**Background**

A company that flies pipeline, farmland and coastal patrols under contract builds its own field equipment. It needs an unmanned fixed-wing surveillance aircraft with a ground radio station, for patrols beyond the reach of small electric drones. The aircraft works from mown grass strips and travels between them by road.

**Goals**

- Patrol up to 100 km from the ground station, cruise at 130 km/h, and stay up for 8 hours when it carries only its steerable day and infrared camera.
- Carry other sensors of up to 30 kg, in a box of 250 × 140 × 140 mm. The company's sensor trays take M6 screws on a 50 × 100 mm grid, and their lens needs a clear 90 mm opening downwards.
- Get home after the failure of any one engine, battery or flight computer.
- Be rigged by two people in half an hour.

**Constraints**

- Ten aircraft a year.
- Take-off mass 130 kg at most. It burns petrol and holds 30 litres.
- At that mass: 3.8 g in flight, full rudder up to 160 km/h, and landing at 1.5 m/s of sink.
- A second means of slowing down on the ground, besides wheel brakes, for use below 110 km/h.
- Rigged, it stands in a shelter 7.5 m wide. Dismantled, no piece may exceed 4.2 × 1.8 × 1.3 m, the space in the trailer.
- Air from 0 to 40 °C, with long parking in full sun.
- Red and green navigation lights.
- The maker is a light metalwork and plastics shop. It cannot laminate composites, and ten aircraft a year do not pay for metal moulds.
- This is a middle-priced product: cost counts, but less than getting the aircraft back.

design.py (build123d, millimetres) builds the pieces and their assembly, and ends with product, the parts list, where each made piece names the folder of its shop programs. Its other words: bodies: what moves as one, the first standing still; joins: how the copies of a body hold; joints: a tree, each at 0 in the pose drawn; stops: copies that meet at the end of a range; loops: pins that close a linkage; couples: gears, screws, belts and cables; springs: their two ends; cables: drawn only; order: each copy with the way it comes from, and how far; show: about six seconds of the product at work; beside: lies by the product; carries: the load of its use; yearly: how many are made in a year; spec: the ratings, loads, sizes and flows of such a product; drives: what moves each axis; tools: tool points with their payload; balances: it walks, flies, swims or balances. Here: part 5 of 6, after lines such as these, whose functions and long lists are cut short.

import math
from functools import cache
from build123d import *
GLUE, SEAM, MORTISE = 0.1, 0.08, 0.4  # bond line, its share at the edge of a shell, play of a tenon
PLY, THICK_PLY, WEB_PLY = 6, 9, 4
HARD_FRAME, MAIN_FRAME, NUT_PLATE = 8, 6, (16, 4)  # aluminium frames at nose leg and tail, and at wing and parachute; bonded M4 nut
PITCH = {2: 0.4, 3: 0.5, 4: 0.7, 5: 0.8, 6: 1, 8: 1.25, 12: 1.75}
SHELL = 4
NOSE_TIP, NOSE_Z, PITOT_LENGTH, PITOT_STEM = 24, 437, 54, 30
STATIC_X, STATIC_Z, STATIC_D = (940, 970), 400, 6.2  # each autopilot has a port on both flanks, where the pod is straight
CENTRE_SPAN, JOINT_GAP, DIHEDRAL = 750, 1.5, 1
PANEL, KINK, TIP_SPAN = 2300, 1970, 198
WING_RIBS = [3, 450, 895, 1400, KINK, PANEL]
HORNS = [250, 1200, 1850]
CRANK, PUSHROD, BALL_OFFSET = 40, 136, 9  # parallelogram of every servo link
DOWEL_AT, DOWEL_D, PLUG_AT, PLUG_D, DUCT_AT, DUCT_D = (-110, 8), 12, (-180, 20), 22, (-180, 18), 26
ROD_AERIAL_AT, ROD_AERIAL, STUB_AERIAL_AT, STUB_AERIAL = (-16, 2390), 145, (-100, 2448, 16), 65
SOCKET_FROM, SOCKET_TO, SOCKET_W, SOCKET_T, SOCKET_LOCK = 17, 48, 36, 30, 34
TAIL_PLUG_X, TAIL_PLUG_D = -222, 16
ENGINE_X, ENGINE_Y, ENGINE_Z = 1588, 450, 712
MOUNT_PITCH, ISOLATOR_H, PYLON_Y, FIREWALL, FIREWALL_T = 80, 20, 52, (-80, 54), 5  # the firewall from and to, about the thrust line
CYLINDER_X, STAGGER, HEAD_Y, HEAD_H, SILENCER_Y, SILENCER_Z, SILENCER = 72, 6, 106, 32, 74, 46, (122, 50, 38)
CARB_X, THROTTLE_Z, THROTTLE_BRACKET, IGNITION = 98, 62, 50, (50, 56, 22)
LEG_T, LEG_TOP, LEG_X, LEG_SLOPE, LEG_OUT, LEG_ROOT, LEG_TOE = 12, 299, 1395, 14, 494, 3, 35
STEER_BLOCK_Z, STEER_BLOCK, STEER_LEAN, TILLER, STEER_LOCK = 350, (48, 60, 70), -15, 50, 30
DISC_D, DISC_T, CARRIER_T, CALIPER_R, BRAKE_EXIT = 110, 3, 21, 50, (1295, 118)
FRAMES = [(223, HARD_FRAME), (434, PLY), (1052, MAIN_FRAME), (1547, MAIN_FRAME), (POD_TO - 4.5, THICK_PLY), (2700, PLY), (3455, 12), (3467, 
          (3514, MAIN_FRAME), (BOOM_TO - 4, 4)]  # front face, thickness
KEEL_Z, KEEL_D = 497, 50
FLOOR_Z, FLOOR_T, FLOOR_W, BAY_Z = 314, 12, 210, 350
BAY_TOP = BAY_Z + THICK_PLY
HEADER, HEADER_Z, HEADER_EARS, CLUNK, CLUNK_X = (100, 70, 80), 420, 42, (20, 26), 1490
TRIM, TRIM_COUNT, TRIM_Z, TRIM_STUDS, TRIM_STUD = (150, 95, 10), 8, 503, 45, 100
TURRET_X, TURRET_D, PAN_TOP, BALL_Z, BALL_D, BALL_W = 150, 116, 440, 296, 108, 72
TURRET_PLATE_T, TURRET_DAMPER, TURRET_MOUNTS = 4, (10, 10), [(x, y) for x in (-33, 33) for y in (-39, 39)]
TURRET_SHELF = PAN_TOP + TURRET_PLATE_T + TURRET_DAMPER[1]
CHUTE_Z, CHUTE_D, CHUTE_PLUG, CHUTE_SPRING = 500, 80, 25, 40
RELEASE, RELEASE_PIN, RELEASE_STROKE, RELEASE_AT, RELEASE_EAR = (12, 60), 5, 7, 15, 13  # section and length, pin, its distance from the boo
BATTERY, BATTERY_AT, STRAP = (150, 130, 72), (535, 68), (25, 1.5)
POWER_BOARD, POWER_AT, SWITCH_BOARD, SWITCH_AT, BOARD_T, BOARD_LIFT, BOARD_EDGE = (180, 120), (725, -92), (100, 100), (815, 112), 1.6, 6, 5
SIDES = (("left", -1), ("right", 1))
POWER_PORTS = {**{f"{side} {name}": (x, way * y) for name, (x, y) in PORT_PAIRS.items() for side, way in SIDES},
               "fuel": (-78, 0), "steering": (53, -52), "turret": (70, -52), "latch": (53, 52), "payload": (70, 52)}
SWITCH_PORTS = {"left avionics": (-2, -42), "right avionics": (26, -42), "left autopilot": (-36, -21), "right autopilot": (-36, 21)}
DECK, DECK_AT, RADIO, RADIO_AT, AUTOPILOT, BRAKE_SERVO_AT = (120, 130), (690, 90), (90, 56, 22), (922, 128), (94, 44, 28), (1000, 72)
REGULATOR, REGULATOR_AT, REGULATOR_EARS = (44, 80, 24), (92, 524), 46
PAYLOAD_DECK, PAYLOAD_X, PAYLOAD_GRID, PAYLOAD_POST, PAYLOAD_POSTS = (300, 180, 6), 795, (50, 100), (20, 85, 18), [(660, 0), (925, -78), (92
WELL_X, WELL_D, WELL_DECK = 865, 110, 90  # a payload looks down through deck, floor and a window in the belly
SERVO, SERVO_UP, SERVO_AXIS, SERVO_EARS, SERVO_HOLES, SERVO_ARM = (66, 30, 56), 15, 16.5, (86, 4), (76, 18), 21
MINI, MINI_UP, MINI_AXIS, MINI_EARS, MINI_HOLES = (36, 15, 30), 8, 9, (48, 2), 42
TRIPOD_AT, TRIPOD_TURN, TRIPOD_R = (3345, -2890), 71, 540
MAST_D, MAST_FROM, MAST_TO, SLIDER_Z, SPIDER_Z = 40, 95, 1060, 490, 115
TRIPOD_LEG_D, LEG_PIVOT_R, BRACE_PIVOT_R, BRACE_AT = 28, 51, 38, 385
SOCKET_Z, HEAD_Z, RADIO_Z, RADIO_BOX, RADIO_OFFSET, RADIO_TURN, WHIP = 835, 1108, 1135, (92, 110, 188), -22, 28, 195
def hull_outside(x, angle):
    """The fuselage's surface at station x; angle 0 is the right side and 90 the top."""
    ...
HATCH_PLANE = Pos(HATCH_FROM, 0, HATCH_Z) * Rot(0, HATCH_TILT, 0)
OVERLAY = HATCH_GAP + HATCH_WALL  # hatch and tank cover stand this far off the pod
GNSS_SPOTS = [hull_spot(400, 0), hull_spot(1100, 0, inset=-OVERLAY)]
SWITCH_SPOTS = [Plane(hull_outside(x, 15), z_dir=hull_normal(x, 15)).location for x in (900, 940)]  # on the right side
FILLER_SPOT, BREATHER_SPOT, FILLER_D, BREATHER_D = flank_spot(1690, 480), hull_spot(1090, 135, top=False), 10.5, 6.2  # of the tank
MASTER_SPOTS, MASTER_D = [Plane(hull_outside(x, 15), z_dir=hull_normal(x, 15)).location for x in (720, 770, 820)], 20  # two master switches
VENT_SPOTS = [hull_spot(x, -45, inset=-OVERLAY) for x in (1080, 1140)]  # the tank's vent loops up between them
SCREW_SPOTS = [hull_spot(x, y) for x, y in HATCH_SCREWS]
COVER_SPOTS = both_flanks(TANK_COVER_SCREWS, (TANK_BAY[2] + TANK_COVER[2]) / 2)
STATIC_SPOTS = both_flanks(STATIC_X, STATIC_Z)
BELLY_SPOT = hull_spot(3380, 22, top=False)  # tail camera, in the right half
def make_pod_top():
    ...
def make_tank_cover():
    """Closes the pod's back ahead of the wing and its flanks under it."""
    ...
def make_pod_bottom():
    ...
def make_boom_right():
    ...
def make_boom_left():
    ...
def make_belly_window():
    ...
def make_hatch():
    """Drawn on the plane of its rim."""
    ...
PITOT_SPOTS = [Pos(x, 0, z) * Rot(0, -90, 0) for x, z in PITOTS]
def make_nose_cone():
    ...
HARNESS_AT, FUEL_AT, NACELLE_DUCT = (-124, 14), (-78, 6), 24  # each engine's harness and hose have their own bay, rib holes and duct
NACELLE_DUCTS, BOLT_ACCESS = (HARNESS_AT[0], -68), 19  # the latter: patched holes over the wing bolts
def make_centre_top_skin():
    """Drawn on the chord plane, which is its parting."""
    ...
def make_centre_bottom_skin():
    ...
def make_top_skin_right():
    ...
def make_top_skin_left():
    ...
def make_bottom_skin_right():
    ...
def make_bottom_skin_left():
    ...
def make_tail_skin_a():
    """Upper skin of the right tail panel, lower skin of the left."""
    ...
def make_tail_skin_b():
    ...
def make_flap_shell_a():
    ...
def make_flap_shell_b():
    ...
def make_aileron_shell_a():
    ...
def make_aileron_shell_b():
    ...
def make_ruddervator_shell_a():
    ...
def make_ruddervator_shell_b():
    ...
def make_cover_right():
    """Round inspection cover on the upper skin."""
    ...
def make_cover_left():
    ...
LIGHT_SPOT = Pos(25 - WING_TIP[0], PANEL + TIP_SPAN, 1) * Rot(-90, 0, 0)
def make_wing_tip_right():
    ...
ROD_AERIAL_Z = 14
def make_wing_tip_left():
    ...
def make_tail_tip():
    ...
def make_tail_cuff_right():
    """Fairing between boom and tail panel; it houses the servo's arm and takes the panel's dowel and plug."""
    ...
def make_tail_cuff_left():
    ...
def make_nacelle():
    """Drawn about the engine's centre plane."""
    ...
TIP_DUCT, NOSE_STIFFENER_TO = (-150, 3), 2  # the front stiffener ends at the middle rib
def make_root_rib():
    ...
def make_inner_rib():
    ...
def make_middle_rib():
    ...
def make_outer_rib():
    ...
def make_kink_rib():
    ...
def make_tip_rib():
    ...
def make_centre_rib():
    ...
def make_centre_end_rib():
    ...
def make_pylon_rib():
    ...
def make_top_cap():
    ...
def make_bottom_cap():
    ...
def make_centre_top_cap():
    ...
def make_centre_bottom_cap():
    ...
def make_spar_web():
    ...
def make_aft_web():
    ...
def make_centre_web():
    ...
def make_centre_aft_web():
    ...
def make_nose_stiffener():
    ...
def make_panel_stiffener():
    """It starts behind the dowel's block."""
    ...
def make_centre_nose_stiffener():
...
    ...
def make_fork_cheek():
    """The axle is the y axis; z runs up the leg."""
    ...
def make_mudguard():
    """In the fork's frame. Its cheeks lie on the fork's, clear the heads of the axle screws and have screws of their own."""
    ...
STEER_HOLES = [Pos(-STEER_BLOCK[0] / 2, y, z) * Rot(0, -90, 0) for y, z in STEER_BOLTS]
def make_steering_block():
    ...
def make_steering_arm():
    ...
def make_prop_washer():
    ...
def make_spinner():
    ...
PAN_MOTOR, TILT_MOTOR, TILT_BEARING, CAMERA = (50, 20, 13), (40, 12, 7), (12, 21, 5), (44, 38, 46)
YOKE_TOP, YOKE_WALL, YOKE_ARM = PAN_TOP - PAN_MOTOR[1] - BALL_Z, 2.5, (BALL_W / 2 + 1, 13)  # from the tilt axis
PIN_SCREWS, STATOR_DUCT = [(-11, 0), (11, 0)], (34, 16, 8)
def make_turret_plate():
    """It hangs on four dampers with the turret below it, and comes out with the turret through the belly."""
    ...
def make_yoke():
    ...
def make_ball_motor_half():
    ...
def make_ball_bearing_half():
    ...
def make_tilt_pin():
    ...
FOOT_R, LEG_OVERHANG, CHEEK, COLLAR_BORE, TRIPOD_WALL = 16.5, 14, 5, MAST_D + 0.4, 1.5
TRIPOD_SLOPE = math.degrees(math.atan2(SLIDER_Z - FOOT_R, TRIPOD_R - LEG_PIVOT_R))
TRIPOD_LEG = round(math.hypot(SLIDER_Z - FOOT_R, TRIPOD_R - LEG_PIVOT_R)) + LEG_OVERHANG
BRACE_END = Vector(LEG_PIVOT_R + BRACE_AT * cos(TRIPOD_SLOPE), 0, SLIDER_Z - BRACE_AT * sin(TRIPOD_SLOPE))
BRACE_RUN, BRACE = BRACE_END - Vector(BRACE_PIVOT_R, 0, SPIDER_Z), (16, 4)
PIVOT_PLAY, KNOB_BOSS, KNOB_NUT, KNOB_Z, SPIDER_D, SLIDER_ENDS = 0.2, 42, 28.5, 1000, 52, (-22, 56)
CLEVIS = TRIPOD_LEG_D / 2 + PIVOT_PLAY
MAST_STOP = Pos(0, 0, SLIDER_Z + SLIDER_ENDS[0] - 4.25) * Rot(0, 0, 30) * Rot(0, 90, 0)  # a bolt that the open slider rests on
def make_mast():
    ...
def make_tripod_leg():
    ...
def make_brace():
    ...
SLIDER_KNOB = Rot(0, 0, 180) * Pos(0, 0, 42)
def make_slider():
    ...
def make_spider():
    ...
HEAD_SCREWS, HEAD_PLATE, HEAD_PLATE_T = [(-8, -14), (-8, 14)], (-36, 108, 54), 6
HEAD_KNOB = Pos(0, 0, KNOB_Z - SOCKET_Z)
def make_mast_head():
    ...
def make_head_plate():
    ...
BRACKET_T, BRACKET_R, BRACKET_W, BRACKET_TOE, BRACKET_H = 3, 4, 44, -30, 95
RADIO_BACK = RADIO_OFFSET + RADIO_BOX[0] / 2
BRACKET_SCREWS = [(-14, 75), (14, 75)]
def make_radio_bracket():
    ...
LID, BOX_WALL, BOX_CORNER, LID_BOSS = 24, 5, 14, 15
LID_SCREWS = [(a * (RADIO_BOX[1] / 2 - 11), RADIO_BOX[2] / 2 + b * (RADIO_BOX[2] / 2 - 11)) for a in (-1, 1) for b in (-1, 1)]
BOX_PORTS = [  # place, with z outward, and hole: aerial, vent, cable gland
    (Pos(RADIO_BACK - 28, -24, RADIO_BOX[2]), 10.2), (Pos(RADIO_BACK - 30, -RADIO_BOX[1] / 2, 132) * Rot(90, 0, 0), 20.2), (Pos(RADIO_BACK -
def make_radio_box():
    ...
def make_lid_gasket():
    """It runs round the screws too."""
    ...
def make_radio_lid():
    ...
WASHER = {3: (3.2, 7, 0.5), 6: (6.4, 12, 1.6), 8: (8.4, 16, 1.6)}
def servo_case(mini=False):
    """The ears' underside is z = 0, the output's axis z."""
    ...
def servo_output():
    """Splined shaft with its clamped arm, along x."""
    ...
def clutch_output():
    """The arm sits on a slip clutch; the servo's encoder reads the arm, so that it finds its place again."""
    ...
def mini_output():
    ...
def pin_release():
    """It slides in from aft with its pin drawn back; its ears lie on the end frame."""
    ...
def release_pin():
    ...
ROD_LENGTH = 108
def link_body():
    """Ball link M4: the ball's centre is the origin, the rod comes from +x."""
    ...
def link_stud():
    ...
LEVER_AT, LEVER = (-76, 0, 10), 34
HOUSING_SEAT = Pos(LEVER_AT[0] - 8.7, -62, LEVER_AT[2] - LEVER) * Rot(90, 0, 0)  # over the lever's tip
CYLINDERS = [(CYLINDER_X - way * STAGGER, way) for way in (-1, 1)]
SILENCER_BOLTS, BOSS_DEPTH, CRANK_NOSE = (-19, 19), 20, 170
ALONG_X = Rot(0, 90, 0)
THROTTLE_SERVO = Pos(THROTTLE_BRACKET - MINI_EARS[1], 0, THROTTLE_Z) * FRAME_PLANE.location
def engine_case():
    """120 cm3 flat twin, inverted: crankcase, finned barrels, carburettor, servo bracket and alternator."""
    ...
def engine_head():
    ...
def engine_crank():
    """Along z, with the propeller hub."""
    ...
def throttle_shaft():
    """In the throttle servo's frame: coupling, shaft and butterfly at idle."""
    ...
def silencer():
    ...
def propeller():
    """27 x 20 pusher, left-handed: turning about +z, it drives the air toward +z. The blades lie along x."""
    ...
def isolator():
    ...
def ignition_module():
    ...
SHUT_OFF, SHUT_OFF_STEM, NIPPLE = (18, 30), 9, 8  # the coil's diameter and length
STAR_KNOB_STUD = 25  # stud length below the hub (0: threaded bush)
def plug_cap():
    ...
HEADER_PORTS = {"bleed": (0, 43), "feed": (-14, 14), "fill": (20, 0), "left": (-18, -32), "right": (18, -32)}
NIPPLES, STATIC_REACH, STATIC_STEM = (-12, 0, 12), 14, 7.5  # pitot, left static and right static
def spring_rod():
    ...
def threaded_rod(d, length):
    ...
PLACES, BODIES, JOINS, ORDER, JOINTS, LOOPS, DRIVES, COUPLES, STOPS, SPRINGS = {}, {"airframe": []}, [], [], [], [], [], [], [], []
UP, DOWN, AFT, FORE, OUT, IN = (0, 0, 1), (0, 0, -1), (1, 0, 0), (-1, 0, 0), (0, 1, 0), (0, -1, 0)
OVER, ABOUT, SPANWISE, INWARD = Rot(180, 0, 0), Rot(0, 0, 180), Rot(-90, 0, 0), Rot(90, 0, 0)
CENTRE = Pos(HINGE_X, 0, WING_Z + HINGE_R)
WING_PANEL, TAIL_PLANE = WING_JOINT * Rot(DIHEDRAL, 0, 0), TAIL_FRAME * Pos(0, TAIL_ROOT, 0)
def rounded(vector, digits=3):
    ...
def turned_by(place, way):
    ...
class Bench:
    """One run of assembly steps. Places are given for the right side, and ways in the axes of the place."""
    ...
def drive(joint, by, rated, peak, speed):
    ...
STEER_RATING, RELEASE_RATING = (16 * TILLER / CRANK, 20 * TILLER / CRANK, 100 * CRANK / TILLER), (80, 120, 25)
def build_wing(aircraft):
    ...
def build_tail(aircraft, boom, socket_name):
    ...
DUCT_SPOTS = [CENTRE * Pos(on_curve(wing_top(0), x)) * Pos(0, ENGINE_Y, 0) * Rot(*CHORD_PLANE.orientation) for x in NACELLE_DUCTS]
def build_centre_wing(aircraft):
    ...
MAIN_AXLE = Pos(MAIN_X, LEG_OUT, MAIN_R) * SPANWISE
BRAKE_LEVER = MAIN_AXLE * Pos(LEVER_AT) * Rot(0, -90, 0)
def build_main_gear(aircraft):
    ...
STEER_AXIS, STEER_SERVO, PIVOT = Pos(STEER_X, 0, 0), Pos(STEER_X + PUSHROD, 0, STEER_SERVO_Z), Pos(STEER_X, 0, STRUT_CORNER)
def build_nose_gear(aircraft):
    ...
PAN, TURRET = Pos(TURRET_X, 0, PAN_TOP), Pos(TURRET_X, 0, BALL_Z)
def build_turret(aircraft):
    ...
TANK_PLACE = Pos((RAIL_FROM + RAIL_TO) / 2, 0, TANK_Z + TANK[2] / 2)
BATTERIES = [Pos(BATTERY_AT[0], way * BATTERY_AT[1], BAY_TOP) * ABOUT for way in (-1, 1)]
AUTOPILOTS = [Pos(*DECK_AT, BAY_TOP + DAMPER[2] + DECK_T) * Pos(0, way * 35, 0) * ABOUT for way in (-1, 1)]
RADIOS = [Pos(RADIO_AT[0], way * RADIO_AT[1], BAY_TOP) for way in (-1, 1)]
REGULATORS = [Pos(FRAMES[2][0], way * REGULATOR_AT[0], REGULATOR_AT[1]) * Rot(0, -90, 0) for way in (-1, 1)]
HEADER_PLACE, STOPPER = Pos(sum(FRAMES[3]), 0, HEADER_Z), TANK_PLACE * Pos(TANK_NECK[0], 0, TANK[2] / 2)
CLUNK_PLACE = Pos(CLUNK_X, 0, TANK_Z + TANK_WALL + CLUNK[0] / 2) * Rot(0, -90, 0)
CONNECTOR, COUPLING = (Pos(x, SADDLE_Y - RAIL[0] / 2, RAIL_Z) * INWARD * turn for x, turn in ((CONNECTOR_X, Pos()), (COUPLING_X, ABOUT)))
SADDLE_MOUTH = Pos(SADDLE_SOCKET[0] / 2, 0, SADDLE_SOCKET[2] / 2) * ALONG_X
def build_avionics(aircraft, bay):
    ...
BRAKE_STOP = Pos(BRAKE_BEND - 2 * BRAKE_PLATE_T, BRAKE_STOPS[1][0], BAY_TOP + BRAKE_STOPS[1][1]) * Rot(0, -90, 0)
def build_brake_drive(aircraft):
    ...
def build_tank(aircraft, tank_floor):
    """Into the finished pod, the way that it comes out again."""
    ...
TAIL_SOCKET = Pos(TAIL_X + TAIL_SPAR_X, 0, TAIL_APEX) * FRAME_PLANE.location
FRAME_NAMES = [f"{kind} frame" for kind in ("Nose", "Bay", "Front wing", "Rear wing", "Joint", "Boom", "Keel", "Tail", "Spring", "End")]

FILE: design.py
def build_aircraft():
    aircraft = Bench(ORDER)

    def put_frame(k, way, travel=20, bench=aircraft, **held):
        return bench.put(FRAME_NAMES[k], Pos(FRAMES[k][0], 0, 0), way, travel, **held)

    def put_floor(piece, name, **held):
        return aircraft.put(piece, Pos(0, 0, TENONS[name][0]), FORE, 20, **held)

    def grommets(piece, k, ducts, frame, bench=aircraft):
        bench.put_all(piece, [Pos(FRAMES[k][0], y, z) * ALONG_X for y, z, _ in ducts], DOWN, 15, snap=frame)

    tank_floor = aircraft.put("Tank floor", Pos(0, 0, FLOOR_Z))
    aircraft.put("Gear plate", Pos(LEG_X, 0, LEG_TOP), DOWN, 10)
    aircraft.screws("Countersunk screw M6x25", [Pos(LEG_X, 0, LEG_TOP) * spot for spot in GEAR_SPOTS])
    aircraft.put_all("Gear cleat", CLEATS, travel=10)
    aircraft.screws("Countersunk screw M6x25", [cleat * spot * Pos(0, 0, FLOOR_T) for cleat in CLEATS for spot in CLEAT_FOOT])
    front, rear = put_frame(2, FORE), put_frame(3, AFT)
    aircraft.screws("Screw M6x20", [cleat * spot * Pos(0, 0, MAIN_FRAME) for cleat in CLEATS for spot in CLEAT_SIDE], washer=6)
    grommets("Harness grommet", 2, [FRONT_DUCT], front)
    grommets("Brake grommet", 2, BRAKE_DUCTS, front)
    grommets("Frame grommet", 3, REAR_DUCTS, rear)
    aircraft.put("Header tank", HEADER_PLACE, AFT, 10)
    aircraft.screws("Screw M4x10", [HEADER_PLACE * Pos(3, way * HEADER_EARS, 0) * ALONG_X for way in (-1, 1)])
    aircraft.put("Tank pad", Pos(TANK_PLACE.position.X, 0, FLOOR_Z + FLOOR_T), glue=tank_floor)
    bay = put_floor("Bay floor", "bay", glue=front)
    pod = [front, rear, bay, put_frame(1, FORE, glue=bay)]
    steering_shelf = put_floor("Steering shelf", "steering", glue=pod[-1])
    nose = put_frame(0, FORE, glue=steering_shelf)
    grommets("Nose grommet", 0, NOSE_DUCTS, nose)
    block_at = STEER_AXIS * Pos(0, 0, STEER_BLOCK_Z)
    block = aircraft.put("Steering block", block_at, DOWN, 80)
    aircraft.screws("Screw M6x25", [block_at * spot * Pos(0, 0, HARD_FRAME) for spot in STEER_HOLES], washer=6)
    aircraft.put_all("Steering bush", [block_at * OVER, block_at * Pos(0, 0, STEER_BLOCK[2])], travel=20, press=block)
    turret_shelf = put_floor("Turret shelf", "turret", glue=nose)
    aircraft.put_all("Turret damper", [PAN * Pos(*spot, TURRET_PLATE_T) for spot in TURRET_MOUNTS], DOWN, 15)
    backs = [Pos(TURRET_X + x, y, TURRET_SHELF + PLY) for x, y in TURRET_MOUNTS]
    aircraft.put_all("Washer 3", backs, travel=10)
    aircraft.put_all("Lock nut M3", [back * Pos(0, 0, WASHER[3][2]) for back in backs], travel=10)
    build_avionics(aircraft, bay)
    build_brake_drive(aircraft)
    deck = Pos(PAYLOAD_X, 0, BAY_TOP + PAYLOAD_POST[1])
    aircraft.put("Payload deck", deck, travel=20)
    aircraft.screws("Screw M6x20", [deck * Pos(x - PAYLOAD_X, y, PAYLOAD_DECK[2]) for x, y in PAYLOAD_POSTS])
    keel = aircraft.put("Keel tube", Pos(FRAMES[3][0], 0, KEEL_Z) * ALONG_X, travel=20, glue=rear)
    joint_frame = put_frame(4, AFT, KEEL_LENGTH, glue=keel)
    band = aircraft.put("Joint band", Pos(), AFT, KEEL_LENGTH, glue=joint_frame)
    boom = [put_frame(k, AFT, sum(FRAMES[6]) - FRAMES[k][0] + 5, glue=keel) for k in (5, 6)]
    root = aircraft.group("tail root")
    boom.append(put_frame(7, FORE, bench=root, glue=boom[-1]))
    grommets("Tail grommet", 7, BOOM_DUCTS, boom[-1], root)
    socket_name = root.put("Tail socket", TAIL_SOCKET, travel=10, glue=boom[-1])
    root.screws("Countersunk screw M8x25", [TAIL_SOCKET * Pos(*spot, -SOCKET_T / 2 - HARD_FRAME) * OVER for spot in SOCKET_BOLTS])
    root.fit(Pos(), AFT, 20)
    boom += [band, aircraft.put("Boom tape top", Pos(), UP, 30), aircraft.put("Boom tape bottom", Pos(), DOWN, 30)]

    right = aircraft.put("Boom right", Pos(), OUT, 100, glue=boom)
    end = aircraft.group("parachute bay")
    canister = end.put("Canister", CHUTE)
    latch = end.unit([("Release", RELEASE_PLACE), ("Release pin", RELEASE_PLACE * Pos(-RELEASE_AT, 0, 0), "latch")], travel=15)
    boom.append(put_frame(9, FORE, CANISTER_LENGTH + 10, bench=end, glue=[canister, right]))
    end.screws("Screw M3x6", [spot * Pos(0, 0, 2) for spot in RELEASE_SCREWS])
    boom.append(put_frame(8, FORE, bench=end, glue=[canister, right]))
    grommets("Latch grommet", 8, [LATCH_DUCT], boom[-1], end)
    end.put("Eye bolt", CHUTE, travel=CANISTER_LENGTH + 15)
    end.put("Nut M8", CHUTE * OVER * Pos(0, 0, MAIN_FRAME), travel=10)
    end.fit(Pos(), IN, 100)
    drive(aircraft.joint("latch", RELEASE_PLACE * Pos(-RELEASE_AT, 0, RELEASE_MID), kind="slide", range=[0, RELEASE_STROKE]), latch, *RELEASE_RATING)
    left = aircraft.put("Boom left", Pos(), IN, 100, glue=[right, *boom])
    aircraft.put("Tail camera", BELLY_SPOT, travel=15, glue=right)

    pod += [nose, band, *(half.put(f"Pod tape {half.side}", Pos(), OUT, 30) for half in aircraft.sides())]
    lower = aircraft.put("Pod bottom", Pos(), DOWN, 220, glue=[*pod, left, right])
    aircraft.put("Fuel vent", BREATHER_SPOT, travel=18, glue=lower)
    aircraft.put_all("Static port", STATIC_SPOTS, travel=18)
    aircraft.put_all("Switch nut", [spot * OVER * Pos(0, 0, SHELL + 0.05) for spot in STATIC_SPOTS], travel=14)
    aircraft.put("Belly window", Pos(WELL_X, 0, hull_outside(WELL_X, -90).Z + GLUE), DOWN, 10, glue=lower)
    build_nose_gear(aircraft)
    aircraft.put_all("Trim stud", [spot * Pos(0, 0, TRIM_STUD - HARD_FRAME) for spot in TRIM_SPOTS], travel=12)
    for k in range(TRIM_COUNT):
        aircraft.put("Trim plate", Pos(sum(FRAMES[0]) + k * TRIM[2], 0, TRIM_Z), AFT, TRIM_STUD - k * TRIM[2])
    backs = [spot * Pos(0, 0, TRIM_COUNT * TRIM[2]) for spot in TRIM_SPOTS]
    aircraft.put_all("Washer 8", backs, travel=15)
    aircraft.put_all("Lock nut M8", [back * Pos(0, 0, WASHER[8][2]) for back in backs], travel=15)
    roof = aircraft.group("pod roof")
    upper = roof.put("Pod top", Pos(), glue=[lower, turret_shelf, *(name for name in pod if name != bay), left, right])
    roof.put_all("Hatch insert", [spot * Pos(0, 0, -SHELL - 0.3) for spot in SCREW_SPOTS + COVER_SPOTS], travel=10, press=upper)  # melted in
    roof.put("Fuel valve", FILLER_SPOT, travel=22, glue=upper)
    roof.put("Satellite aerial", GNSS_SPOTS[0], travel=15, glue=upper)
    roof.put_all("Safety switch", SWITCH_SPOTS, DOWN, 22)
    roof.put_all("Switch nut", SWITCH_SPOTS, travel=18)
    roof.put_all("Master switch", MASTER_SPOTS[:2], travel=45)
    roof.put("Charging socket", MASTER_SPOTS[2], travel=45)
    roof.put_all("Panel nut", [spot * OVER * Pos(0, 0, SHELL + 0.4) for spot in MASTER_SPOTS], travel=40)
    roof.fit(Pos(), UP, 220)
    build_tank(aircraft, tank_floor)
    cone = aircraft.put("Nose cone", Pos(), FORE, 20, glue=[upper, lower])
    aircraft.put_all("Pitot tube", PITOT_SPOTS, travel=45, glue=cone)
    build_turret(aircraft)
    for half in aircraft.sides():
        build_main_gear(half)
    build_centre_wing(aircraft)
    for half, shell in zip(aircraft.sides(), (left, right)):
        build_tail(half, shell, socket_name)
    unlatched = {"aside": {latch[1]: rounded(turned_by(RELEASE_PLACE, (0, 0, RELEASE_STROKE)))}}  # the pin is drawn back for packing
    aircraft.put("Parachute spring", CHUTE, travel=CANISTER_LENGTH + 20, more=unlatched)
    chute = aircraft.on("parachute")
    pack = chute.put("Parachute", CHUTE * Pos(0, 0, CHUTE_SPRING), travel=CANISTER_LENGTH, more=unlatched)
    chute.put("Tail cap", Pos(), AFT, 40, more=unlatched, glue=pack)  # to the patch on the bag
    aircraft.joint("parachute", CHUTE * Pos(0, 0, CANISTER_LENGTH / 2), kind="slide", range=[0, CHUTE_STROKE], comes_out=True, after={"latch": RELEASE_STROKE})  # the spring's stroke; the pack flies on and opens
    for half in aircraft.sides():
        build_wing(half)
    aircraft.put("Hatch", HATCH_PLANE, travel=20)
    aircraft.screws("Button screw M4x8", [spot * Pos(0, 0, OVERLAY + 0.12) for spot in SCREW_SPOTS])


TRIPOD, STATION = Pos(*TRIPOD_AT) * Rot(0, 0, TRIPOD_TURN), Pos(*TRIPOD_AT) * Rot(0, 0, RADIO_TURN)
STATION_BOX = STATION * Pos(0, 0, RADIO_Z)
GROUND_RADIO = STATION_BOX * Pos(RADIO_BACK - BOX_WALL, 0, 115) * Rot(0, -90, 0)


def build_tripod():
    tripod, folded = Bench(ORDER).group("tripod"), SOCKET_Z - SLIDER_Z - SLIDER_ENDS[1]
    sliding, turning = tripod.on("slider"), tripod.on("radio")

    def clamp(bench, boss, collar):
        """A knob whose tip presses on the mast."""
        name = f"{bench.body} knob"
        bench.put("Nut M8", boss * Pos(KNOB_NUT, 0, 0) * ALONG_X, FORE, 22, glue=collar)
        hub = boss * Pos(MAST_D / 2 + STAR_KNOB_STUD, 0, 0) * ALONG_X
        stud, _ = bench.on(name).unit([("Knob stud", hub), ("Knob grip", hub)], travel=STAR_KNOB_STUD + 2)
        JOINTS[-1].update(holds_by=[stud, mast], after={name: 360})
        bench.joint(name, boss * Pos(KNOB_NUT + 3, 0, 0), AFT, bench.body, "screw", pitch=PITCH[8], range=[0, 13 * 360], comes_out=True)

    mast_at = TRIPOD * Rot(0, 0, 60)
    mast = tripod.put("Mast", mast_at * Pos(0, 0, MAST_FROM))
    tripod.put("Spider", TRIPOD * Pos(0, 0, SPIDER_Z), DOWN, 50)
    tripod.screws("Screw 3.5x9.5", [mast_at * Pos(SPIDER_D / 2 - 2, 0, SPIDER_Z) * ALONG_X])
    tripod.screws("Screw M5x50", [mast_at * MAST_STOP * Pos(0, 0, MAST_D / 2)])
    tripod.put("Lock nut M5", mast_at * MAST_STOP * OVER * Pos(0, 0, MAST_D / 2) * Rot(0, 0, 30), travel=14)
    slider = sliding.put("Slider", TRIPOD * Pos(0, 0, SLIDER_Z), travel=MAST_TO - SLIDER_Z + 30)
    tripod.joint("slider", TRIPOD * Pos(0, 0, SLIDER_Z), kind="slide", range=[0, folded])
    clamp(sliding, TRIPOD * Pos(0, 0, SLIDER_Z) * SLIDER_KNOB, slider)
    for k, turn in enumerate((0, 120, 240), 1):
        at, leg, brace = TRIPOD * Rot(0, 0, turn), tripod.on(f"tripod leg {k}"), tripod.on(f"brace {k}")
        pivot, knee, root = at * Pos(LEG_PIVOT_R, 0, SLIDER_Z), at * Pos(BRACE_END), at * Pos(BRACE_PIVOT_R, 0, SPIDER_Z)
        top = pivot * Rot(0, 90 + TRIPOD_SLOPE, 0) * Rot(0, 0, 90) * Pos(0, 0, -LEG_OVERHANG)
        tube_name = leg.put("Tripod leg", top, travel=40)
        leg.put("Rubber foot", top * Pos(0, 0, TRIPOD_LEG), travel=40, press=tube_name)
        rise = math.degrees(math.atan2(BRACE_RUN.Z, BRACE_RUN.X))
        outside = CLEVIS + BRACE[1]
        brace.put("Brace", root * Pos(0, (BRACE[1] + PIVOT_PLAY) / 2 - outside, 0) * Rot(0, -rise, 0), IN, 10)
        for bench, piece, place, head, nut_face in ((sliding, "Screw M6x50", pivot, CLEVIS + CHEEK, CLEVIS + CHEEK), (leg, "Screw M6x40", knee, outside, TRIPOD_LEG_D / 2),
                                                    (tripod, "Screw M6x20", root, outside, PLY - TRIPOD_LEG_D / 2)):
            bench.screws(piece, [place * INWARD * Pos(0, 0, head)])
            bench.put("Lock nut M6", place * SPANWISE * Pos(0, 0, nut_face), travel=14)
        tripod.joint(leg.body, pivot, OUT, "slider")
        tripod.joint(brace.body, root * Pos(0, -CLEVIS - BRACE[1] / 2, 0), OUT)
        LOOPS.append({"between": [brace.body, leg.body], "at": tripod.point(knee * Pos(0, -CLEVIS - BRACE[1] / 2, 0)), "axis": tripod.axis(knee, OUT)})
    head = STATION * Pos(0, 0, SOCKET_Z)
    socket_name = turning.put("Mast head", head, travel=MAST_TO - SOCKET_Z + 10)
    tripod.joint("radio", head * HEAD_KNOB)
    clamp(turning, head * HEAD_KNOB, socket_name)
    turning.put("Head plate", STATION * Pos(0, 0, HEAD_Z), travel=10)
    bracket = STATION * Pos(0, 0, HEAD_Z + HEAD_PLATE_T)
    turning.put("Radio bracket", bracket, travel=10)
    turning.screws("Screw 3.5x19", [bracket * Pos(*spot, BRACKET_T) for spot in HEAD_SCREWS])
    radio = turning.group("ground radio")
    box = radio.put("Radio box", STATION_BOX)
    radio.put("Radio", GROUND_RADIO, travel=80, glue=box)
    for piece, (place, _) in zip(("Whip aerial", "Vent", "Cable gland"), BOX_PORTS):
        radio.put(piece, STATION_BOX * place, travel=12, glue=box)  # threaded fittings, set in sealant
    radio.fit(STATION_BOX, FORE, 20)
    turning.screws("Screw 3.5x13", [bracket * Pos(RADIO_BACK + BRACKET_T, *spot) * ALONG_X for spot in BRACKET_SCREWS])
    turning.put("Lid gasket", STATION_BOX * Pos(RADIO_BACK - RADIO_BOX[0] + LID, 0, 0), FORE, 10, glue=box)
    turning.put("Radio lid", STATION_BOX, FORE, 20)
    turning.screws("Screw 3.5x13", [STATION_BOX * Pos(RADIO_BACK - RADIO_BOX[0] + LID - 5, *spot) * Rot(0, -90, 0) for spot in LID_SCREWS])
    tripod.fit(Pos(), UP, 50)


build_aircraft()
build_tripod()


def placed(piece, shape):
    return [place * shape for place in PLACES[piece]]


# ---------------------------------------------------------------- Cables and hoses

CABLES, LEAD, COAX, HOSE = [], "black rubber", "#b9803c plastic", "#d9c227 rubber"


def cable(d, finish, *points, bodies=("airframe", "airframe")):
    """A fair run through the points; the last may lie on another body than the rest."""
    points = [point.position if isinstance(point, Location) else Vector(point) for point in points]
    ways = [(b - a).normalized() for a, b in zip(points[:1] + points[:-1], points[1:] + points[-1:])]
    on = [bodies[0]] * (len(points) - 1) + [bodies[1]]
    CABLES.append({"d": d, "finish": finish, "through": [[body, rounded(point, 1), rounded(way)] for body, point, way in zip(on, points, ways)]})


def within(place, *points, way=1):
    """Points of a place on the right side (way 1) or the left (-1)."""
    return [Vector(p.X, way * p.Y, p.Z) for p in ((place * Pos(point)).position for point in points)]


def port(name, rise=40, board=(POWER_AT, POWER_PORTS)):
    """Up from a board's connector."""
    return within(Pos(*board[0], BAY_TOP + BOARD_LIFT + BOARD_T) * Pos(*board[1][name]), (0, 0, 1), (0, 0, rise))


def socket(case, size, y, reach=16):
    """Into the end of an electronics case."""
    return within(case * Pos(-size[0] / 2, y, size[2] / 2), (-reach, 0, 4), (1, 0, 0))


def up_the_frame(y, z, way=-1):
    """Beside the payload's well, up the front wing frame and through its grommet, in the lane (y, z)."""
    duct, x = FRONT_DUCT[1] + z, FRAMES[2][0]
    return [(845, way * 112 + y, 416 + z), (935, way * 112 + y, 422 + z), (985 - z, way * 55 + y, 452), (1000 - z, y, 515), (1018 - z / 2, y, duct - 12), (x - 6, y, duct), (x + 14, y, duct)]


def down_the_boom(y, z, way):
    """From the front grommet's lane over the tank, through a rear grommet and beside the keel."""
    (_, rear, _), (duct, low, _), dy, dz = REAR_DUCTS[1], BOOM_DUCTS[1], y / 4, z / 4
    lane = way * REAR_DUCTS[2][0] + dy
    return [(1150, way * 30 + y / 2, 574 + dz), (1250, way * 44 + dy, 560 + dz), (1400, way * 52 + dy, 552 + dz), (1520, lane, rear - 4 + dz), (1575, lane, rear - 2 + dz), (1690, way * 34 + dy, 566 + dz), (1800, way * 14 + dy, 560 + dz), (1930, way * 6 + dy, 553 + dz),
            (1990, way * 6 + dy, 552 + dz), (2200, way * 42, 515 + dz), (2500, way * duct + dy / 2, low + dz), (2640, way * duct + dy / 2, low + dz), (2760, way * duct + dy / 2, low + dz), (3240, way * duct, low + dz)]


def to_the_nose(y, z, way):
    """Over the batteries, through the bay frame's window and a grommet of the nose frame."""
    duct, high, _ = NOSE_DUCTS[1]
    return [(600, way * 96 + y, 455 + z), (440, way * 86 + y, 476 + z), (320, way * duct + y, high + z), (240, way * duct + y, high + z), (214, way * duct + y, high + z)]

def run_cables():
    changeover = (SWITCH_AT, SWITCH_PORTS)
    cable(4, LEAD, *port("steering"), (720, -125, 432), (610, -80, 446), (440, -50, 462), (395, -38, 445), (368, -28, 423), STEER_SERVO * Pos(-30, -SERVO[1] / 2, 9))
    for d, finish, start, n in ((5, LEAD, [*port("turret"), (720, -132, 440)], 1), (3, COAX, [*socket(RADIOS[0], RADIO, -6)[::-1], (830, -134, 420), (720, -138, 446)], -1)):
        cable(d, finish, *start, *to_the_nose(4 * n, 0, -1), (180, -66, 488), (150, -46, 500), (128, -12, 510), (140, 14, 506 + n), (TURRET_X + 2 * n, 4, 484), PAN * Pos(2 * n, 0, TURRET_PLATE_T + 16))  # the loop lets the turret down to its plug
    cable(2, LEAD, *within(PAN, (6, 3, 17), (14, 7, 18), (24, 12, 11), (*STATOR_DUCT[:2], 5), (*STATOR_DUCT[:2], -2), (29, 14, -6), (22.6, 10.6, -5)))
    cable(2, LEAD, *within(TURRET, (0, 2, YOKE_TOP), (0, 3, 112), (0, 36, 90), (0, 46, 72), (0, 46, 60), (0, 46, 20), (0, 46, 10), (0, 43, 2), (0, 37, 0)), bodies=("pan", "pan"))
    cable(2, LEAD, *within(TURRET, (0, 2, YOKE_TOP), (0, 3, 112), (0, 36, 90), (0, 46, 72), (0, 46, 60), (0, 46, 20), (0, 46.5, 10), (0, 44.5, 2.5), (0, 38, 0), (0, CAMERA[1] / 2, 0), way=-1), bodies=("pan", "tilt"))
    cable(3, COAX, GNSS_SPOTS[0] * Pos(0, 0, -10), (404, 0, 575), (440, 4, 545), (600, 20, 460), (650, 26, 425), (750, 30, 412), *socket(AUTOPILOTS[0], AUTOPILOT, 12))
    cable(3, COAX, GNSS_SPOTS[1] * Pos(0, 0, -10), (1096, 0, 601), (1084, 0, 595), *up_the_frame(0, 17, 1)[::-1], (780, 138, 412), *socket(AUTOPILOTS[1], AUTOPILOT, -12))
    cable(3, LEAD, *port("latch"), *up_the_frame(-15, 8), *down_the_boom(-15, 8, -1), (3440, -31, 470), (3482, -32, 469), (3508, *LATCH_DUCT[:2]), (3528, *LATCH_DUCT[:2]), (3570, -41, 476), (3610, -45, 503),
          RELEASE_PLACE * Pos(-RELEASE[1] - 16, 0, RELEASE_MID), RELEASE_PLACE * Pos(-RELEASE[1], 0, RELEASE_MID))
    cable(3, COAX, *socket(RADIOS[1], RADIO, 6)[::-1], *up_the_frame(15, 8, 1), *down_the_boom(15, 8, 1), (3340, 28, 468), (3372, 23, 466), BELLY_SPOT * Pos(0, 0, -10))
    cable(3, LEAD, *port("fuel", 50), (760, -92, 432), *up_the_frame(0, 8), (1160, 0, 576), *within(STOPPER, (-35, 0, 15), (-11, 0, 14)))
    cable(3, "white fabric", CHUTE * Pos(0, 0, 30), CHUTE * Pos(0, 7, 36), CHUTE * Pos(0, 4, CHUTE_SPRING), bodies=("airframe", "parachute"))  # the riser pays out of the bag

    # Fuel goes in through the header tank, which drives its air out into the main tank. In flight the bleed's valve is shut and the clunk feeds the header,
    # whose 0.4 litre over the outlets runs both engines for two minutes while the clunk draws air. The hoses have the rear frame's middle grommet to themselves
    header = {name: within(HEADER_PLACE * Pos(HEADER[0], y, z), (30, 0, 3), (10, 0, 0)) for name, (y, z) in HEADER_PORTS.items()}

    def fuel_duct(way, dz):
        return [(x, way * 4.5, REAR_DUCTS[1][1] + dz) for x in (FRAMES[3][0] - 6, FRAMES[3][0] + 20)]

    cable(6, HOSE, *within(FILLER_SPOT, (0, 0, -18), (0, 0, -40)), (1708, 56, 436), *header["fill"])
    cable(6, HOSE, *header["bleed"][::-1], (1700, 26, 474), (1682, 34, 508), (1630, 16, 544), *fuel_duct(1, -4.5)[::-1], (1400, 5, 551), *within(STOPPER, (50, 6, 8), (9, 6, 14)))
    cable(5, HOSE, *within(STOPPER, (-6, -9, 14), (-24, -17, 16), (-70, -17, 26)), (1150, -22, 591), VENT_SPOTS[1] * Pos(0, 0, -26), VENT_SPOTS[1] * Pos(0, 0, -14))
    cable(5, HOSE, VENT_SPOTS[1] * Pos(0, 0, 10), VENT_SPOTS[1] * Pos(0, 0, 26), (1110, -46, 668), VENT_SPOTS[0] * Pos(0, 0, 26), VENT_SPOTS[0] * Pos(0, 0, 10))
    cable(5, HOSE, VENT_SPOTS[0] * Pos(0, 0, -14), (1078, -44, 580), (1066, -36, 540), (1064.5, 0, 490), (1064.5, 110, 400), (1067, 130, 345), BREATHER_SPOT * Pos(0, 0, -14))
    cable(6, HOSE, *within(STOPPER, (10, 0, -12), (14, 0, -60), (70, 0, -165)), CLUNK_PLACE * Pos(0, 0, CLUNK[1] + 60), CLUNK_PLACE * Pos(0, 0, CLUNK[1]))
    cable(6, HOSE, *within(STOPPER, (9, -6, 14), (50, -6, 8)), (1400, -5, 551), *fuel_duct(-1, -4.5), (1630, -16, 544), (1682, -34, 508), (1702, -28, 462), *header["feed"])

    for k, (side, way) in enumerate(SIDES):
        engine, master = Pos(ENGINE_X, way * ENGINE_Y, ENGINE_Z), [[MASTER_SPOTS[k] * Pos(x, 0, z) for z in (-40, -62)] for x in (-4, 4)]
        ignition = Vector(-ISOLATOR_H - FIREWALL_T - IGNITION[2] / 2, 0, IGNITION_Z - IGNITION[0] / 2)
        cable(7, "red rubber", *socket(BATTERIES[k], BATTERY, way * 55)[::-1], (630, 20 + 24 * k, 440), (640 + 10 * k, 92, 470), *master[0][::-1])
        cable(7, "red rubber", *master[1], (730 + 30 * k, 104, 436), (715 + 15 * k, 20, 420), (672, -92 + way * 10, 418), *port(f"{side} battery", 30)[::-1])
        cable(3, LEAD, *socket(BATTERIES[k], BATTERY, -way * 55)[::-1], (634, way * 100, 425), (650, -92 + way * 48, 415), *port(f"{side} thermistor", 25)[::-1])
        cable(5, LEAD, *socket(REGULATORS[k], REGULATOR, way * 30)[::-1], (1020, way * 125, 450), (940, way * 132, 432), (800, -36 + way * 96, 434), (690, -92 + way * 50, 424), *port(f"{side} charge", 30)[::-1])
        cable(5, LEAD, MASTER_SPOTS[2] * Pos(way * 4, 0, -30), MASTER_SPOTS[2] * Pos(way * 4, 0, -52), (900, 108, 462), (985, 46 + way * 50, 466), (1030, way * 88, 468), *socket(REGULATORS[k], REGULATOR, 0))
        cable(3, LEAD, *port(f"{side} switch", 50), (780, 20, 432), (850 + 20 * k, 112, 436), SWITCH_SPOTS[k] * Pos(0, 0, -50), SWITCH_SPOTS[k] * Pos(0, 0, -SHELL - 10.3))
        cable(5, LEAD, *port(f"{side} avionics", 34), (750, -10, 412 + 6 * k), (800 + 16 * k, 52, 412), *port(f"{side} avionics", 30, changeover)[::-1])
        cable(5, LEAD, *port(f"{side} autopilot", 24, changeover), *socket(AUTOPILOTS[k], AUTOPILOT, -12 * (k == 0), 18))
        cable(3, LEAD, *socket(AUTOPILOTS[k], AUTOPILOT, 12 * k)[::-1], (790, 20 + 90 * k, 410), (835, way * 100, 400), *socket(RADIOS[k], RADIO, -way * 18))
        cable(4, LEAD, *port(f"{side} radio", 45), (815, way * 112, 420), *socket(RADIOS[k], RADIO, -way * 6, 22))
        cable(4, LEAD, *port(f"{side} brake", 50), (800, way * 72, 428), (880, way * 98, 432), (950, way * 98, 434), *within(BRAKE_SERVO, (-10, 0, SERVO_UP - SERVO[2] - 26), (-20, 0, SERVO_UP - SERVO[2]), way=way))
        pitot, *statics = (within(AUTOPILOTS[k] * Pos(AUTOPILOT[0] / 2, nipple, AUTOPILOT[2] / 2), (22, 0, 40), (19, 0, 8), (7, 0, 0)) for nipple in NIPPLES)
        stem = PITOT_SPOTS[k] * Pos(0, 0, -PITOT_STEM - 6)
        cable(4, "clear", stem, stem * Pos(0, 0, -14), (112, 14, 472 + 8 * k), (165, 62, 482 + 6 * k), *to_the_nose(0, 3 * way, 1)[::-1], *pitot)
        for flank, spot, nipple in zip((-1, 1), STATIC_SPOTS[2 * k:], statics):  # they rise from the ports, and drain through them
            cable(4, "clear", *within(spot, (0, 0, -STATIC_REACH), (0, 0, -STATIC_REACH - 8)), (STATIC_X[k] - 40, flank * 168, 424 + 5 * k), (700, flank * 168, 428 + 5 * k),
                  (640, flank * 140 + 10, 434 + 5 * k), *nipple)

        def to_connector(y, z, end):
            return [*up_the_frame(way * y, z, end[0]), (1130, way * (45 + y), 576 + z / 2), *within(CONNECTOR * Pos(-SADDLE_SOCKET[0] / 2, *end[1:]), (-22, 0, 0), (0, 0, 0), way=way)]

        def from_connector(y, z):
            return within(CONNECTOR * SADDLE_MOUTH * Pos(y, z), (0, 0, 32), (0, 0, 52), way=way)

        cable(7, LEAD, *port(f"{side} wing", 36), *to_connector(5, -10, (-1, -6, 6)))
        cable(6, LEAD, *port(f"{side} engine", 44), *to_connector(5, -1, (-1, -6, 14)))
        cable(3, COAX, *socket(RADIOS[k], RADIO, way * 18)[::-1], *to_connector(7, 9, (way, 6, 6)))
        cable(5, LEAD, *socket(REGULATORS[k], REGULATOR, -way * 30)[::-1], (1014, way * 44, 486), *to_connector(13, -8, (way, 6, 14))[3:])
        root = within(CENTRE, (-220, 44, -34), (-184, 16, -16), (-178, 14, 14), (-178, 36, 42), (-184, 64, 26), (-184, 84, 4), (-180, 112, 16), (-180, 140, 18), (-180, 400, 18), (-180, 520, 18),
                      (PLUG_AT[0], CENTRE_SPAN - 20, PLUG_AT[1]), way=way)  # the loops let the wing be lifted to its plugs
        cable(7, LEAD, *from_connector(0, 0), *root)
        cable(3, COAX, *from_connector(-2, 2), *(point + Vector(5, -3 * way, 2) for point in root))
        plug = [(PLUG_AT[0], 14, PLUG_AT[1]), (-180, 60, 20)]
        for n, y in enumerate(HORNS):
            holes = [(DUCT_AT[0] + 5, rib, DUCT_AT[1] - 4 + 5 * n) for rib in WING_RIBS[1:] if rib < y]
            cable(4, LEAD, *within(WING_PANEL, *plug, *holes, (-178, y + 10, 14), (-170, y + 46, 7), (-PUSHROD - SERVO_AXIS, y + 52, 5), way=way))
        to_tip = [*plug, *((DUCT_AT[0] - 4, rib, DUCT_AT[1]) for rib in WING_RIBS[1:-1]), (TIP_DUCT[0] - 2, PANEL - 20, TIP_DUCT[1]), (TIP_DUCT[0] + 4, PANEL + 20, TIP_DUCT[1])]
        cable(3, LEAD, *within(WING_PANEL, *to_tip, (LIGHT_SPOT * Pos(0, 0, -10)).position, way=way))
        x, y, z = STUB_AERIAL_AT if k else (*ROD_AERIAL_AT, ROD_AERIAL_Z)
        feed = [(x - 6, y - 60, 0), (x, y - 12, -1)] if k else [(x - 60, y - 12, -1), (x - 26, y, -2), (x - 8, y, -2)]
        cable(3, COAX, *within(WING_PANEL, *to_tip, *feed, (x, y, z - 10), way=way))

        def to_nacelle(duct, x, z):
            """Up into a bay of the centre wing, through its ribs and out of its duct."""
            inside = within(CENTRE, (NACELLE_DUCTS[duct], 18, -18), (x + 4, 24, z + 4), (x, 60, z + 14), (x, 110, z), (x, 140, z), (x, 380, z), (x, 412, z), way=way)
            return [*inside, *within(DUCT_SPOTS[duct], (0, -8, -20), (0, 0, -6), (0, 0, 8), way=way)]

        def through_firewall(y, z):
            return [(x, y, z) for x in (-ISOLATOR_H - FIREWALL_T - 5, 8 - ISOLATOR_H)]

        *plug_leads, alternator = (through_firewall(FIREWALL_DUCT[0] + y, FIREWALL_DUCT[1] + z) for y, z, _ in LEAD_WAYS)
        valve, branch = engine * Pos(-ISOLATOR_H - FIREWALL_T, *FUEL_DUCT[:2]), ignition + Vector(0, 0, IGNITION[0])
        cable(7, LEAD, *from_connector(2, -2), (1350, way * 34, 568), (1425, way * 20, 572), *to_nacelle(0, *HARNESS_AT),
              *within(engine, (-120, -14, -34), (-85, -26, -36), (-48, -22, -36), ignition + Vector(0, -22, 0)))  # with the alternator's cores
        cable(6, HOSE, *header[side][::-1], (1716, way * 40, 420), (1712, way * 46, 490), (1640, way * 14, 556), *fuel_duct(way, 4.5)[::-1], (1528, way * 24, 576), (1522, way * 56, 577),
              *within(COUPLING * Pos(-SADDLE_SOCKET[0] / 2, 0, SADDLE_SOCKET[2] / 2), (-16, 0, 4), (0, 0, 0), way=way))
        cable(6, HOSE, *within(COUPLING * SADDLE_MOUTH, (0, 0, 32), (0, 0, 48), way=way), (1400, way * 58, 574), (1440, way * 48, 576), (1484, way * 30, 575), *to_nacelle(1, *FUEL_AT),
              *within(valve, (-58, 0, -60), (-62, 0, -16), (-52, 0, -2), (-SHUT_OFF[1] - NIPPLE, 0, 0)))
        cable(6, HOSE, valve * Pos(SHUT_OFF_STEM + NIPPLE, 0, 0), *within(engine, (12, 18, 45), (40, 24, 44), (70, 25, 44), (CARB_X - 6, 24, 48), (CARB_X, 16, 50)))  # in a fire sleeve
        cable(3, LEAD, *within(engine, branch, branch + Vector(0, 1, 8)), valve * Pos(-11, -SHUT_OFF[0] / 2, 0))
        for (x, bank), lead in zip(CYLINDERS, plug_leads):
            cable(5, LEAD, *within(engine, ignition + Vector(0, 11 * bank, 0), (-43, 9 * bank, -42), *lead, (4, 14 * bank, -60), (x - 20, bank * 90, -62), (x, bank * 150, -42), (x, bank * (HEAD_Y + HEAD_H + 15), -8)))
        cable(4, LEAD, *within(engine, ignition, (-48, 0, -38), (-44, 0, -60), *alternator, (120, 0, -56), (152, 0, -48), (CRANK_NOSE - 9, 0, -34)))
        cable(3, LEAD, *within(engine, branch + Vector(-4, SERVO_DUCT[0], 0), (-38, SERVO_DUCT[0], 42), *through_firewall(*SERVO_DUCT[:2]), (4, -12, 56), (THROTTLE_SERVO * Pos(-10, 0, MINI_UP - MINI[2])).position))

        cable(4, LEAD, *port(f"{side} tail", 45), *up_the_frame(way * 14, 0), *down_the_boom(way * 14, -8, way), (3315, way * 36, 486), *within(TAIL_PLANE * Pos(TAIL_PLUG_X, 0, 0), (-6, -62, -2), (0, -42, 0), (0, -18, 0), way=way))
        cable(4, LEAD, *within(TAIL_PLANE, (TAIL_PLUG_X, 12, 0), (TAIL_PLUG_X + 4, 30, 0), (-202, 38, 0), (-PUSHROD + SERVO_AXIS - SERVO[0], 34, 0), way=way))
        _, duct_z, _ = BRAKE_DUCTS[1]
        loop = [(BRAKE_STOP * Pos(0, 0, z)).position for z in (-14, 14, 24)] + [(922, 48, 336), (924, 90, 333), (962, 112, 329)]
        down_the_leg = [*loop, (1040, 112, duct_z), (1075, 112, duct_z - 1), (1250, 114, 325), (1282, 117, 318), (*BRAKE_EXIT, 305), (1322, 130, 283), (1380, 180, 272), (1450, 290, 240), (1500, 430, 208)]
        housing = [(MAIN_AXLE * HOUSING_SEAT * Pos(0, 0, z)).position for z in (26, 6, -20)]
        cable(4, LEAD, *within(Pos(), (BRAKE_SERVO * Pos(-CRANK, 0, SERVO_ARM)).position, *down_the_leg, *housing, (BRAKE_LEVER * Pos(-LEVER, 0, 8.7)).position, way=way), bodies=("airframe", f"{side} caliper"))
        CABLES[-1]["through"][0][0] = f"{side} brake"

    aerial, _, gland = (STATION_BOX * place for place, _ in BOX_PORTS)
    cable(3, COAX, aerial * Pos(0, 0, -10), *within(STATION_BOX, (-8, -24, 160), (-14, -22, 80), (-4, -18, 52), (8, -18, 58), (8, -18, 71)), bodies=("radio", "radio"))
    cable(6, LEAD, *within(STATION_BOX, (8, -6, 71), (2, -8, 48), (-24, -30, 22)), gland, gland * Pos(0, 0, 30), (3322, -2945, 1000), (3200, -2950, 725),
          (3070, -2985, 440), (2905, -3050, 150), (2840, -3170, 12), (2865, -3370, 3), (2915, -3750, 3), (2860, -4025, 3), (2810, -4265, 3))
    for point in CABLES[-1]["through"][:5]:
        point[0] = "radio"


run_cables()


if __name__ == "__main__":
    assembly = Compound(children=[
        *placed("Pod top", make_pod_top()),  # Pod top
        *placed("Pod bottom", make_pod_bottom()),  # Pod bottom
        *placed("Boom left", make_boom_left()),  # Boom left
        *placed("Boom right", make_boom_right()),  # Boom right
        *placed("Centre top skin", make_centre_top_skin()),  # Centre top skin
        *placed("Centre bottom skin", make_centre_bottom_skin()),  # Centre bottom skin
        *placed("Top skin left", make_top_skin_left()),  # Top skin left
        *placed("Top skin right", make_top_skin_right()),  # Top skin right
        *placed("Bottom skin left", make_bottom_skin_left()),  # Bottom skin left
        *placed("Bottom skin right", make_bottom_skin_right()),  # Bottom skin right
        *placed("Tail skin a", make_tail_skin_a()),  # Tail skin a
        *placed("Tail skin b", make_tail_skin_b()),  # Tail skin b
        *placed("Flap shell a", make_flap_shell_a()),  # Flap shell a
        *placed("Flap shell b", make_flap_shell_b()),  # Flap shell b
        *placed("Aileron shell a", make_aileron_shell_a()),  # Aileron shell a
        *placed("Aileron shell b", make_aileron_shell_b()),  # Aileron shell b
        *placed("Ruddervator shell a", make_ruddervator_shell_a()),  # Ruddervator shell a
        *placed("Ruddervator shell b", make_ruddervator_shell_b()),  # Ruddervator shell b
        *placed("Hatch", make_hatch()),  # Hatch
        *placed("Tank cover", make_tank_cover()),  # Tank cover
        *placed("Wing tip left", make_wing_tip_left()),  # Wing tip left
        *placed("Wing tip right", make_wing_tip_right()),  # Wing tip right
        *placed("Nose cone", make_nose_cone()),  # Nose cone
        *placed("Nacelle", make_nacelle()),  # Nacelle
        *placed("Tail tip", make_tail_tip()),  # Tail tip
        *placed("Tail cuff left", make_tail_cuff_left()),  # Tail cuff left
        *placed("Tail cuff right", make_tail_cuff_right()),  # Tail cuff right
        *placed("Tail cap", make_tail_cap()),  # Tail cap
        *placed("Cover left", make_cover_left()),  # Cover left
        *placed("Cover right", make_cover_right()),  # Cover right
        *placed("Servo tray left", make_servo_tray_left()),  # Servo tray left
        *placed("Servo tray right", make_servo_tray_right()),  # Servo tray right
        *placed("Mudguard", make_mudguard()),  # Mudguard
        *placed("Yoke", make_yoke()),  # Yoke
        *placed("Ball motor half", make_ball_motor_half()),  # Ball motor half
        *placed("Ball bearing half", make_ball_bearing_half()),  # Ball bearing half
        *placed("Tilt pin", make_tilt_pin()),  # Tilt pin
        *placed("Root rib", make_root_rib()),  # Root rib
        *placed("Inner rib", make_inner_rib()),  # Inner rib
        *placed("Middle rib", make_middle_rib()),  # Middle rib
        *placed("Outer rib", make_outer_rib()),  # Outer rib
        *placed("Kink rib", make_kink_rib()),  # Kink rib
        *placed("Tip rib", make_tip_rib()),  # Tip rib
        *placed("Spar web", make_spar_web()),  # Spar web
        *placed("Aft web", make_aft_web()),  # Aft web
        *placed("Rear spar", make_rear_spar()),  # Rear spar
        *placed("Centre rib", make_centre_rib()),  # Centre rib
        *placed("Centre end rib", make_centre_end_rib()),  # Centre end rib
        *placed("Pylon rib", make_pylon_rib()),  # Pylon rib
        *placed("Centre web", make_centre_web()),  # Centre web
        *placed("Centre aft web", make_centre_aft_web()),  # Centre aft web
        *placed("Centre rear spar", make_centre_rear_spar()),  # Centre rear spar
        *placed("Nose stiffener", make_nose_stiffener()),  # Nose stiffener
        *placed("Panel stiffener", make_panel_stiffener()),  # Panel stiffener
        *placed("Centre nose stiffener", make_centre_nose_stiffener()),  # Centre nose stiffener
        *placed("Centre front stiffener", make_centre_front_stiffener()),  # Centre front stiffener
        *placed("Centre middle stiffener", make_centre_middle_stiffener()),  # Centre middle stiffener
        *placed("Centre aft stiffener", make_centre_aft_stiffener()),  # Centre aft stiffener
        *placed("Flap root rib", make_flap_root_rib()),  # Flap root rib
        *placed("Flap end rib", make_flap_end_rib()),  # Flap end rib
        *placed("Aileron end rib", make_aileron_end_rib()),  # Aileron end rib
        *placed("Nose rib", make_nose_rib()),  # Nose rib
        *placed("Ruddervator rib", make_ruddervator_rib()),  # Ruddervator rib
        *placed("Flap middle rib", make_flap_middle_rib()),  # Flap middle rib
        *placed("Flap horn rib", make_flap_horn_rib()),  # Flap horn rib
        *placed("Aileron middle rib", make_aileron_middle_rib()),  # Aileron middle rib
        *placed("Aileron outer rib", make_aileron_outer_rib()),  # Aileron outer rib
        *placed("Aileron horn rib", make_aileron_horn_rib()),  # Aileron horn rib
        *placed("Ruddervator root rib", make_ruddervator_root_rib()),  # Ruddervator root rib
        *placed("Ruddervator middle rib", make_ruddervator_middle_rib()),  # Ruddervator middle rib
        *placed("Tail middle rib", make_tail_middle_rib()),  # Tail middle rib
        *placed("Tail tip rib", make_tail_tip_rib()),  # Tail tip rib
        *placed("Tail rear spar", make_tail_rear_spar()),  # Tail rear spar
        *placed("Bay frame", make_bay_frame()),  # Bay frame
        *placed("Front wing frame", make_front_wing_frame()),  # Front wing frame
        *placed("Rear wing frame", make_rear_wing_frame()),  # Rear wing frame
        *placed("Joint frame", make_joint_frame()),  # Joint frame
        *placed("Boom frame", make_boom_frame()),  # Boom frame
        *placed("Keel frame", make_keel_frame()),  # Keel frame
        *placed("Spring frame", make_spring_frame()),  # Spring frame
        *placed("Turret shelf", make_turret_shelf()),  # Turret shelf
        *placed("Bay floor", make_bay_floor()),  # Bay floor
        *placed("Firewall", make_firewall()),  # Firewall
        *placed("Wing block", make_wing_block()),  # Wing block
        *placed("Wing bush", make_wing_bush()),  # Wing bush
        *placed("Pylon bush", make_pylon_bush()),  # Pylon bush
        *placed("Dowel block", make_dowel_block()),  # Dowel block
        *placed("Top cap", make_top_cap()),  # Top cap
        *placed("Bottom cap", make_bottom_cap()),  # Bottom cap
        *placed("Centre top cap", make_centre_top_cap()),  # Centre top cap
        *placed("Centre bottom cap", make_centre_bottom_cap()),  # Centre bottom cap
        *placed("Joiner", make_joiner()),  # Joiner
        *placed("Tail spar", make_tail_spar()),  # Tail spar
        *placed("Tail sleeve", make_tail_sleeve()),  # Tail sleeve
        *placed("Gear plate", make_gear_plate()),  # Gear plate
        *placed("Main leg left", make_main_leg_left()),  # Main leg left
        *placed("Main leg right", make_main_leg_right()),  # Main leg right
        *placed("Sleeve", make_sleeve()),  # Sleeve
        *placed("Hinge arm", make_hinge_arm()),  # Hinge arm
        *placed("Tail hinge arm", make_tail_hinge_arm()),  # Tail hinge arm
        *placed("Horn", make_horn()),  # Horn
        *placed("Tail horn", make_tail_horn()),  # Tail horn
        *placed("Horn block", make_horn_block()),  # Horn block
        *placed("Wire funnel", make_wire_funnel()),  # Wire funnel
        *placed("Wing dowel", make_wing_dowel()),  # Wing dowel
        *placed("Tail dowel", make_tail_dowel()),  # Tail dowel
        *placed("Tail socket", make_tail_socket()),  # Tail socket
        *placed("Wing rail", make_wing_rail()),  # Wing rail
        *placed("Keel tube", make_keel_tube()),  # Keel tube
        *placed("Canister", make_canister()),  # Canister
        *placed("Deck", make_deck()),  # Deck
        *placed("Steering block", make_steering_block()),  # Steering block
        *placed("Steering arm", make_steering_arm()),  # Steering arm
        *placed("Rim half", make_rim_half()),  # Rim half
        *placed("Rim ring", make_rim_ring()),  # Rim ring
        *placed("Disc carrier", make_disc_carrier()),  # Disc carrier
        *placed("Axle spacer", make_axle_spacer()),  # Axle spacer
        *placed("Prop washer", make_prop_washer()),  # Prop washer
        *placed("Spinner", make_spinner()),  # Spinner
        *placed("Tray frame", make_tray_frame()),  # Tray frame
        *placed("Tail root rib", make_tail_root_rib()),  # Tail root rib
        *placed("Nose frame", make_nose_frame()),  # Nose frame
        *placed("Tail frame", make_tail_frame()),  # Tail frame
        *placed("End frame", make_end_frame()),  # End frame
        *placed("Steering shelf", make_steering_shelf()),  # Steering shelf
        *placed("Tank floor", make_tank_floor()),  # Tank floor
        *placed("Gear cleat", make_gear_cleat()),  # Gear cleat
        *placed("Trim plate", make_trim_plate()),  # Trim plate
        *placed("Belly window", make_belly_window()),  # Belly window
        *placed("Turret plate", make_turret_plate()),  # Turret plate
        *placed("Sleeve packer", make_sleeve_packer()),  # Sleeve packer
        *placed("Sleeve wedge", make_sleeve_wedge()),  # Sleeve wedge
        *placed("Nut plate", make_nut_plate()),  # Nut plate
        *placed("Payload post", make_payload_post()),  # Payload post
        *placed("Payload deck", make_payload_deck()),  # Payload deck
        *placed("Brake plate", make_brake_plate()),  # Brake plate
        *placed("Hinge wire", make_hinge_wire()),  # Hinge wire
        *placed("Tail hinge wire", make_tail_hinge_wire()),  # Tail hinge wire
        *placed("Brake disc", make_brake_disc()),  # Brake disc
        *placed("Heat shield", make_heat_shield()),  # Heat shield
        *placed("Main axle", make_main_axle()),  # Main axle
        *placed("Nose axle", make_nose_axle()),  # Nose axle
        *placed("Nose leg", make_nose_leg()),  # Nose leg
        *placed("Fork crown", make_fork_crown()),  # Fork crown
        *placed("Fork cheek", make_fork_cheek()),  # Fork cheek
        *placed("Spindle", make_spindle()),  # Spindle
        *placed("Knuckle", make_knuckle()),  # Knuckle
        *placed("Link cheek", make_link_cheek()),  # Link cheek
        *placed("Link pad", make_link_pad()),  # Link pad
        *placed("Link sleeve", make_link_sleeve()),  # Link sleeve
        *placed("Parachute spring", make_parachute_spring()),  # Parachute spring
        *placed("Tank", make_tank()),  # Tank
        *placed("Tank pad", make_tank_pad()),  # Tank pad
        *placed("Lid gasket", make_lid_gasket()),  # Lid gasket
        *placed("Power board", make_power_board()),  # Power board
        *placed("Changeover board", make_changeover_board()),  # Changeover board
        *placed("Mast", make_mast()),  # Mast
        *placed("Tripod leg", make_tripod_leg()),  # Tripod leg
        *placed("Brace", make_brace()),  # Brace
        *placed("Head plate", make_head_plate()),  # Head plate
        *placed("Radio bracket", make_radio_bracket()),  # Radio bracket
        *placed("Slider", make_slider()),  # Slider
        *placed("Spider", make_spider()),  # Spider
        *placed("Mast head", make_mast_head()),  # Mast head
        *placed("Radio box", make_radio_box()),  # Radio box
        *placed("Radio lid", make_radio_lid()),  # Radio lid
        *placed("Engine", engine_case()),  # Engine
        *placed("Crankshaft", engine_crank()),  # Crankshaft
        *placed("Throttle shaft", throttle_shaft()),  # Throttle shaft
        *placed("Cylinder head", engine_head()),  # Cylinder head
        *placed("Plug cap", plug_cap()),  # Plug cap
        *placed("Silencer", silencer()),  # Silencer
        *placed("Isolator", isolator()),  # Isolator
        *placed("Ignition", ignition_module()),  # Ignition
        *placed("Propeller", propeller()),  # Propeller
        *placed("Servo", servo_case()),  # Servo
        *placed("Servo arm", servo_output()),  # Servo arm
        *placed("Steering servo", servo_case()),  # Steering servo
        *placed("Steering servo arm", clutch_output()),  # Steering servo arm
        *placed("Mini servo", servo_case(mini=True)),  # Mini servo
        *placed("Mini servo shaft", mini_output()),  # Mini servo shaft
        *placed("Release", pin_release()),  # Release
        *placed("Release pin", release_pin()),  # Release pin
        *placed("Ball link", link_body()),  # Ball link
        *placed("Ball stud", link_stud()),  # Ball stud
        *placed("Steering link", link_body()),  # Steering link
        *placed("Steering stud", link_stud()),  # Steering stud
        *placed("Pushrod", threaded_rod(4, ROD_LENGTH)),  # Pushrod
        *placed("Spring rod", spring_rod()),  # Spring rod

        *placed("Trim stud", threaded_rod(8, TRIM_STUD)),  # Trim stud
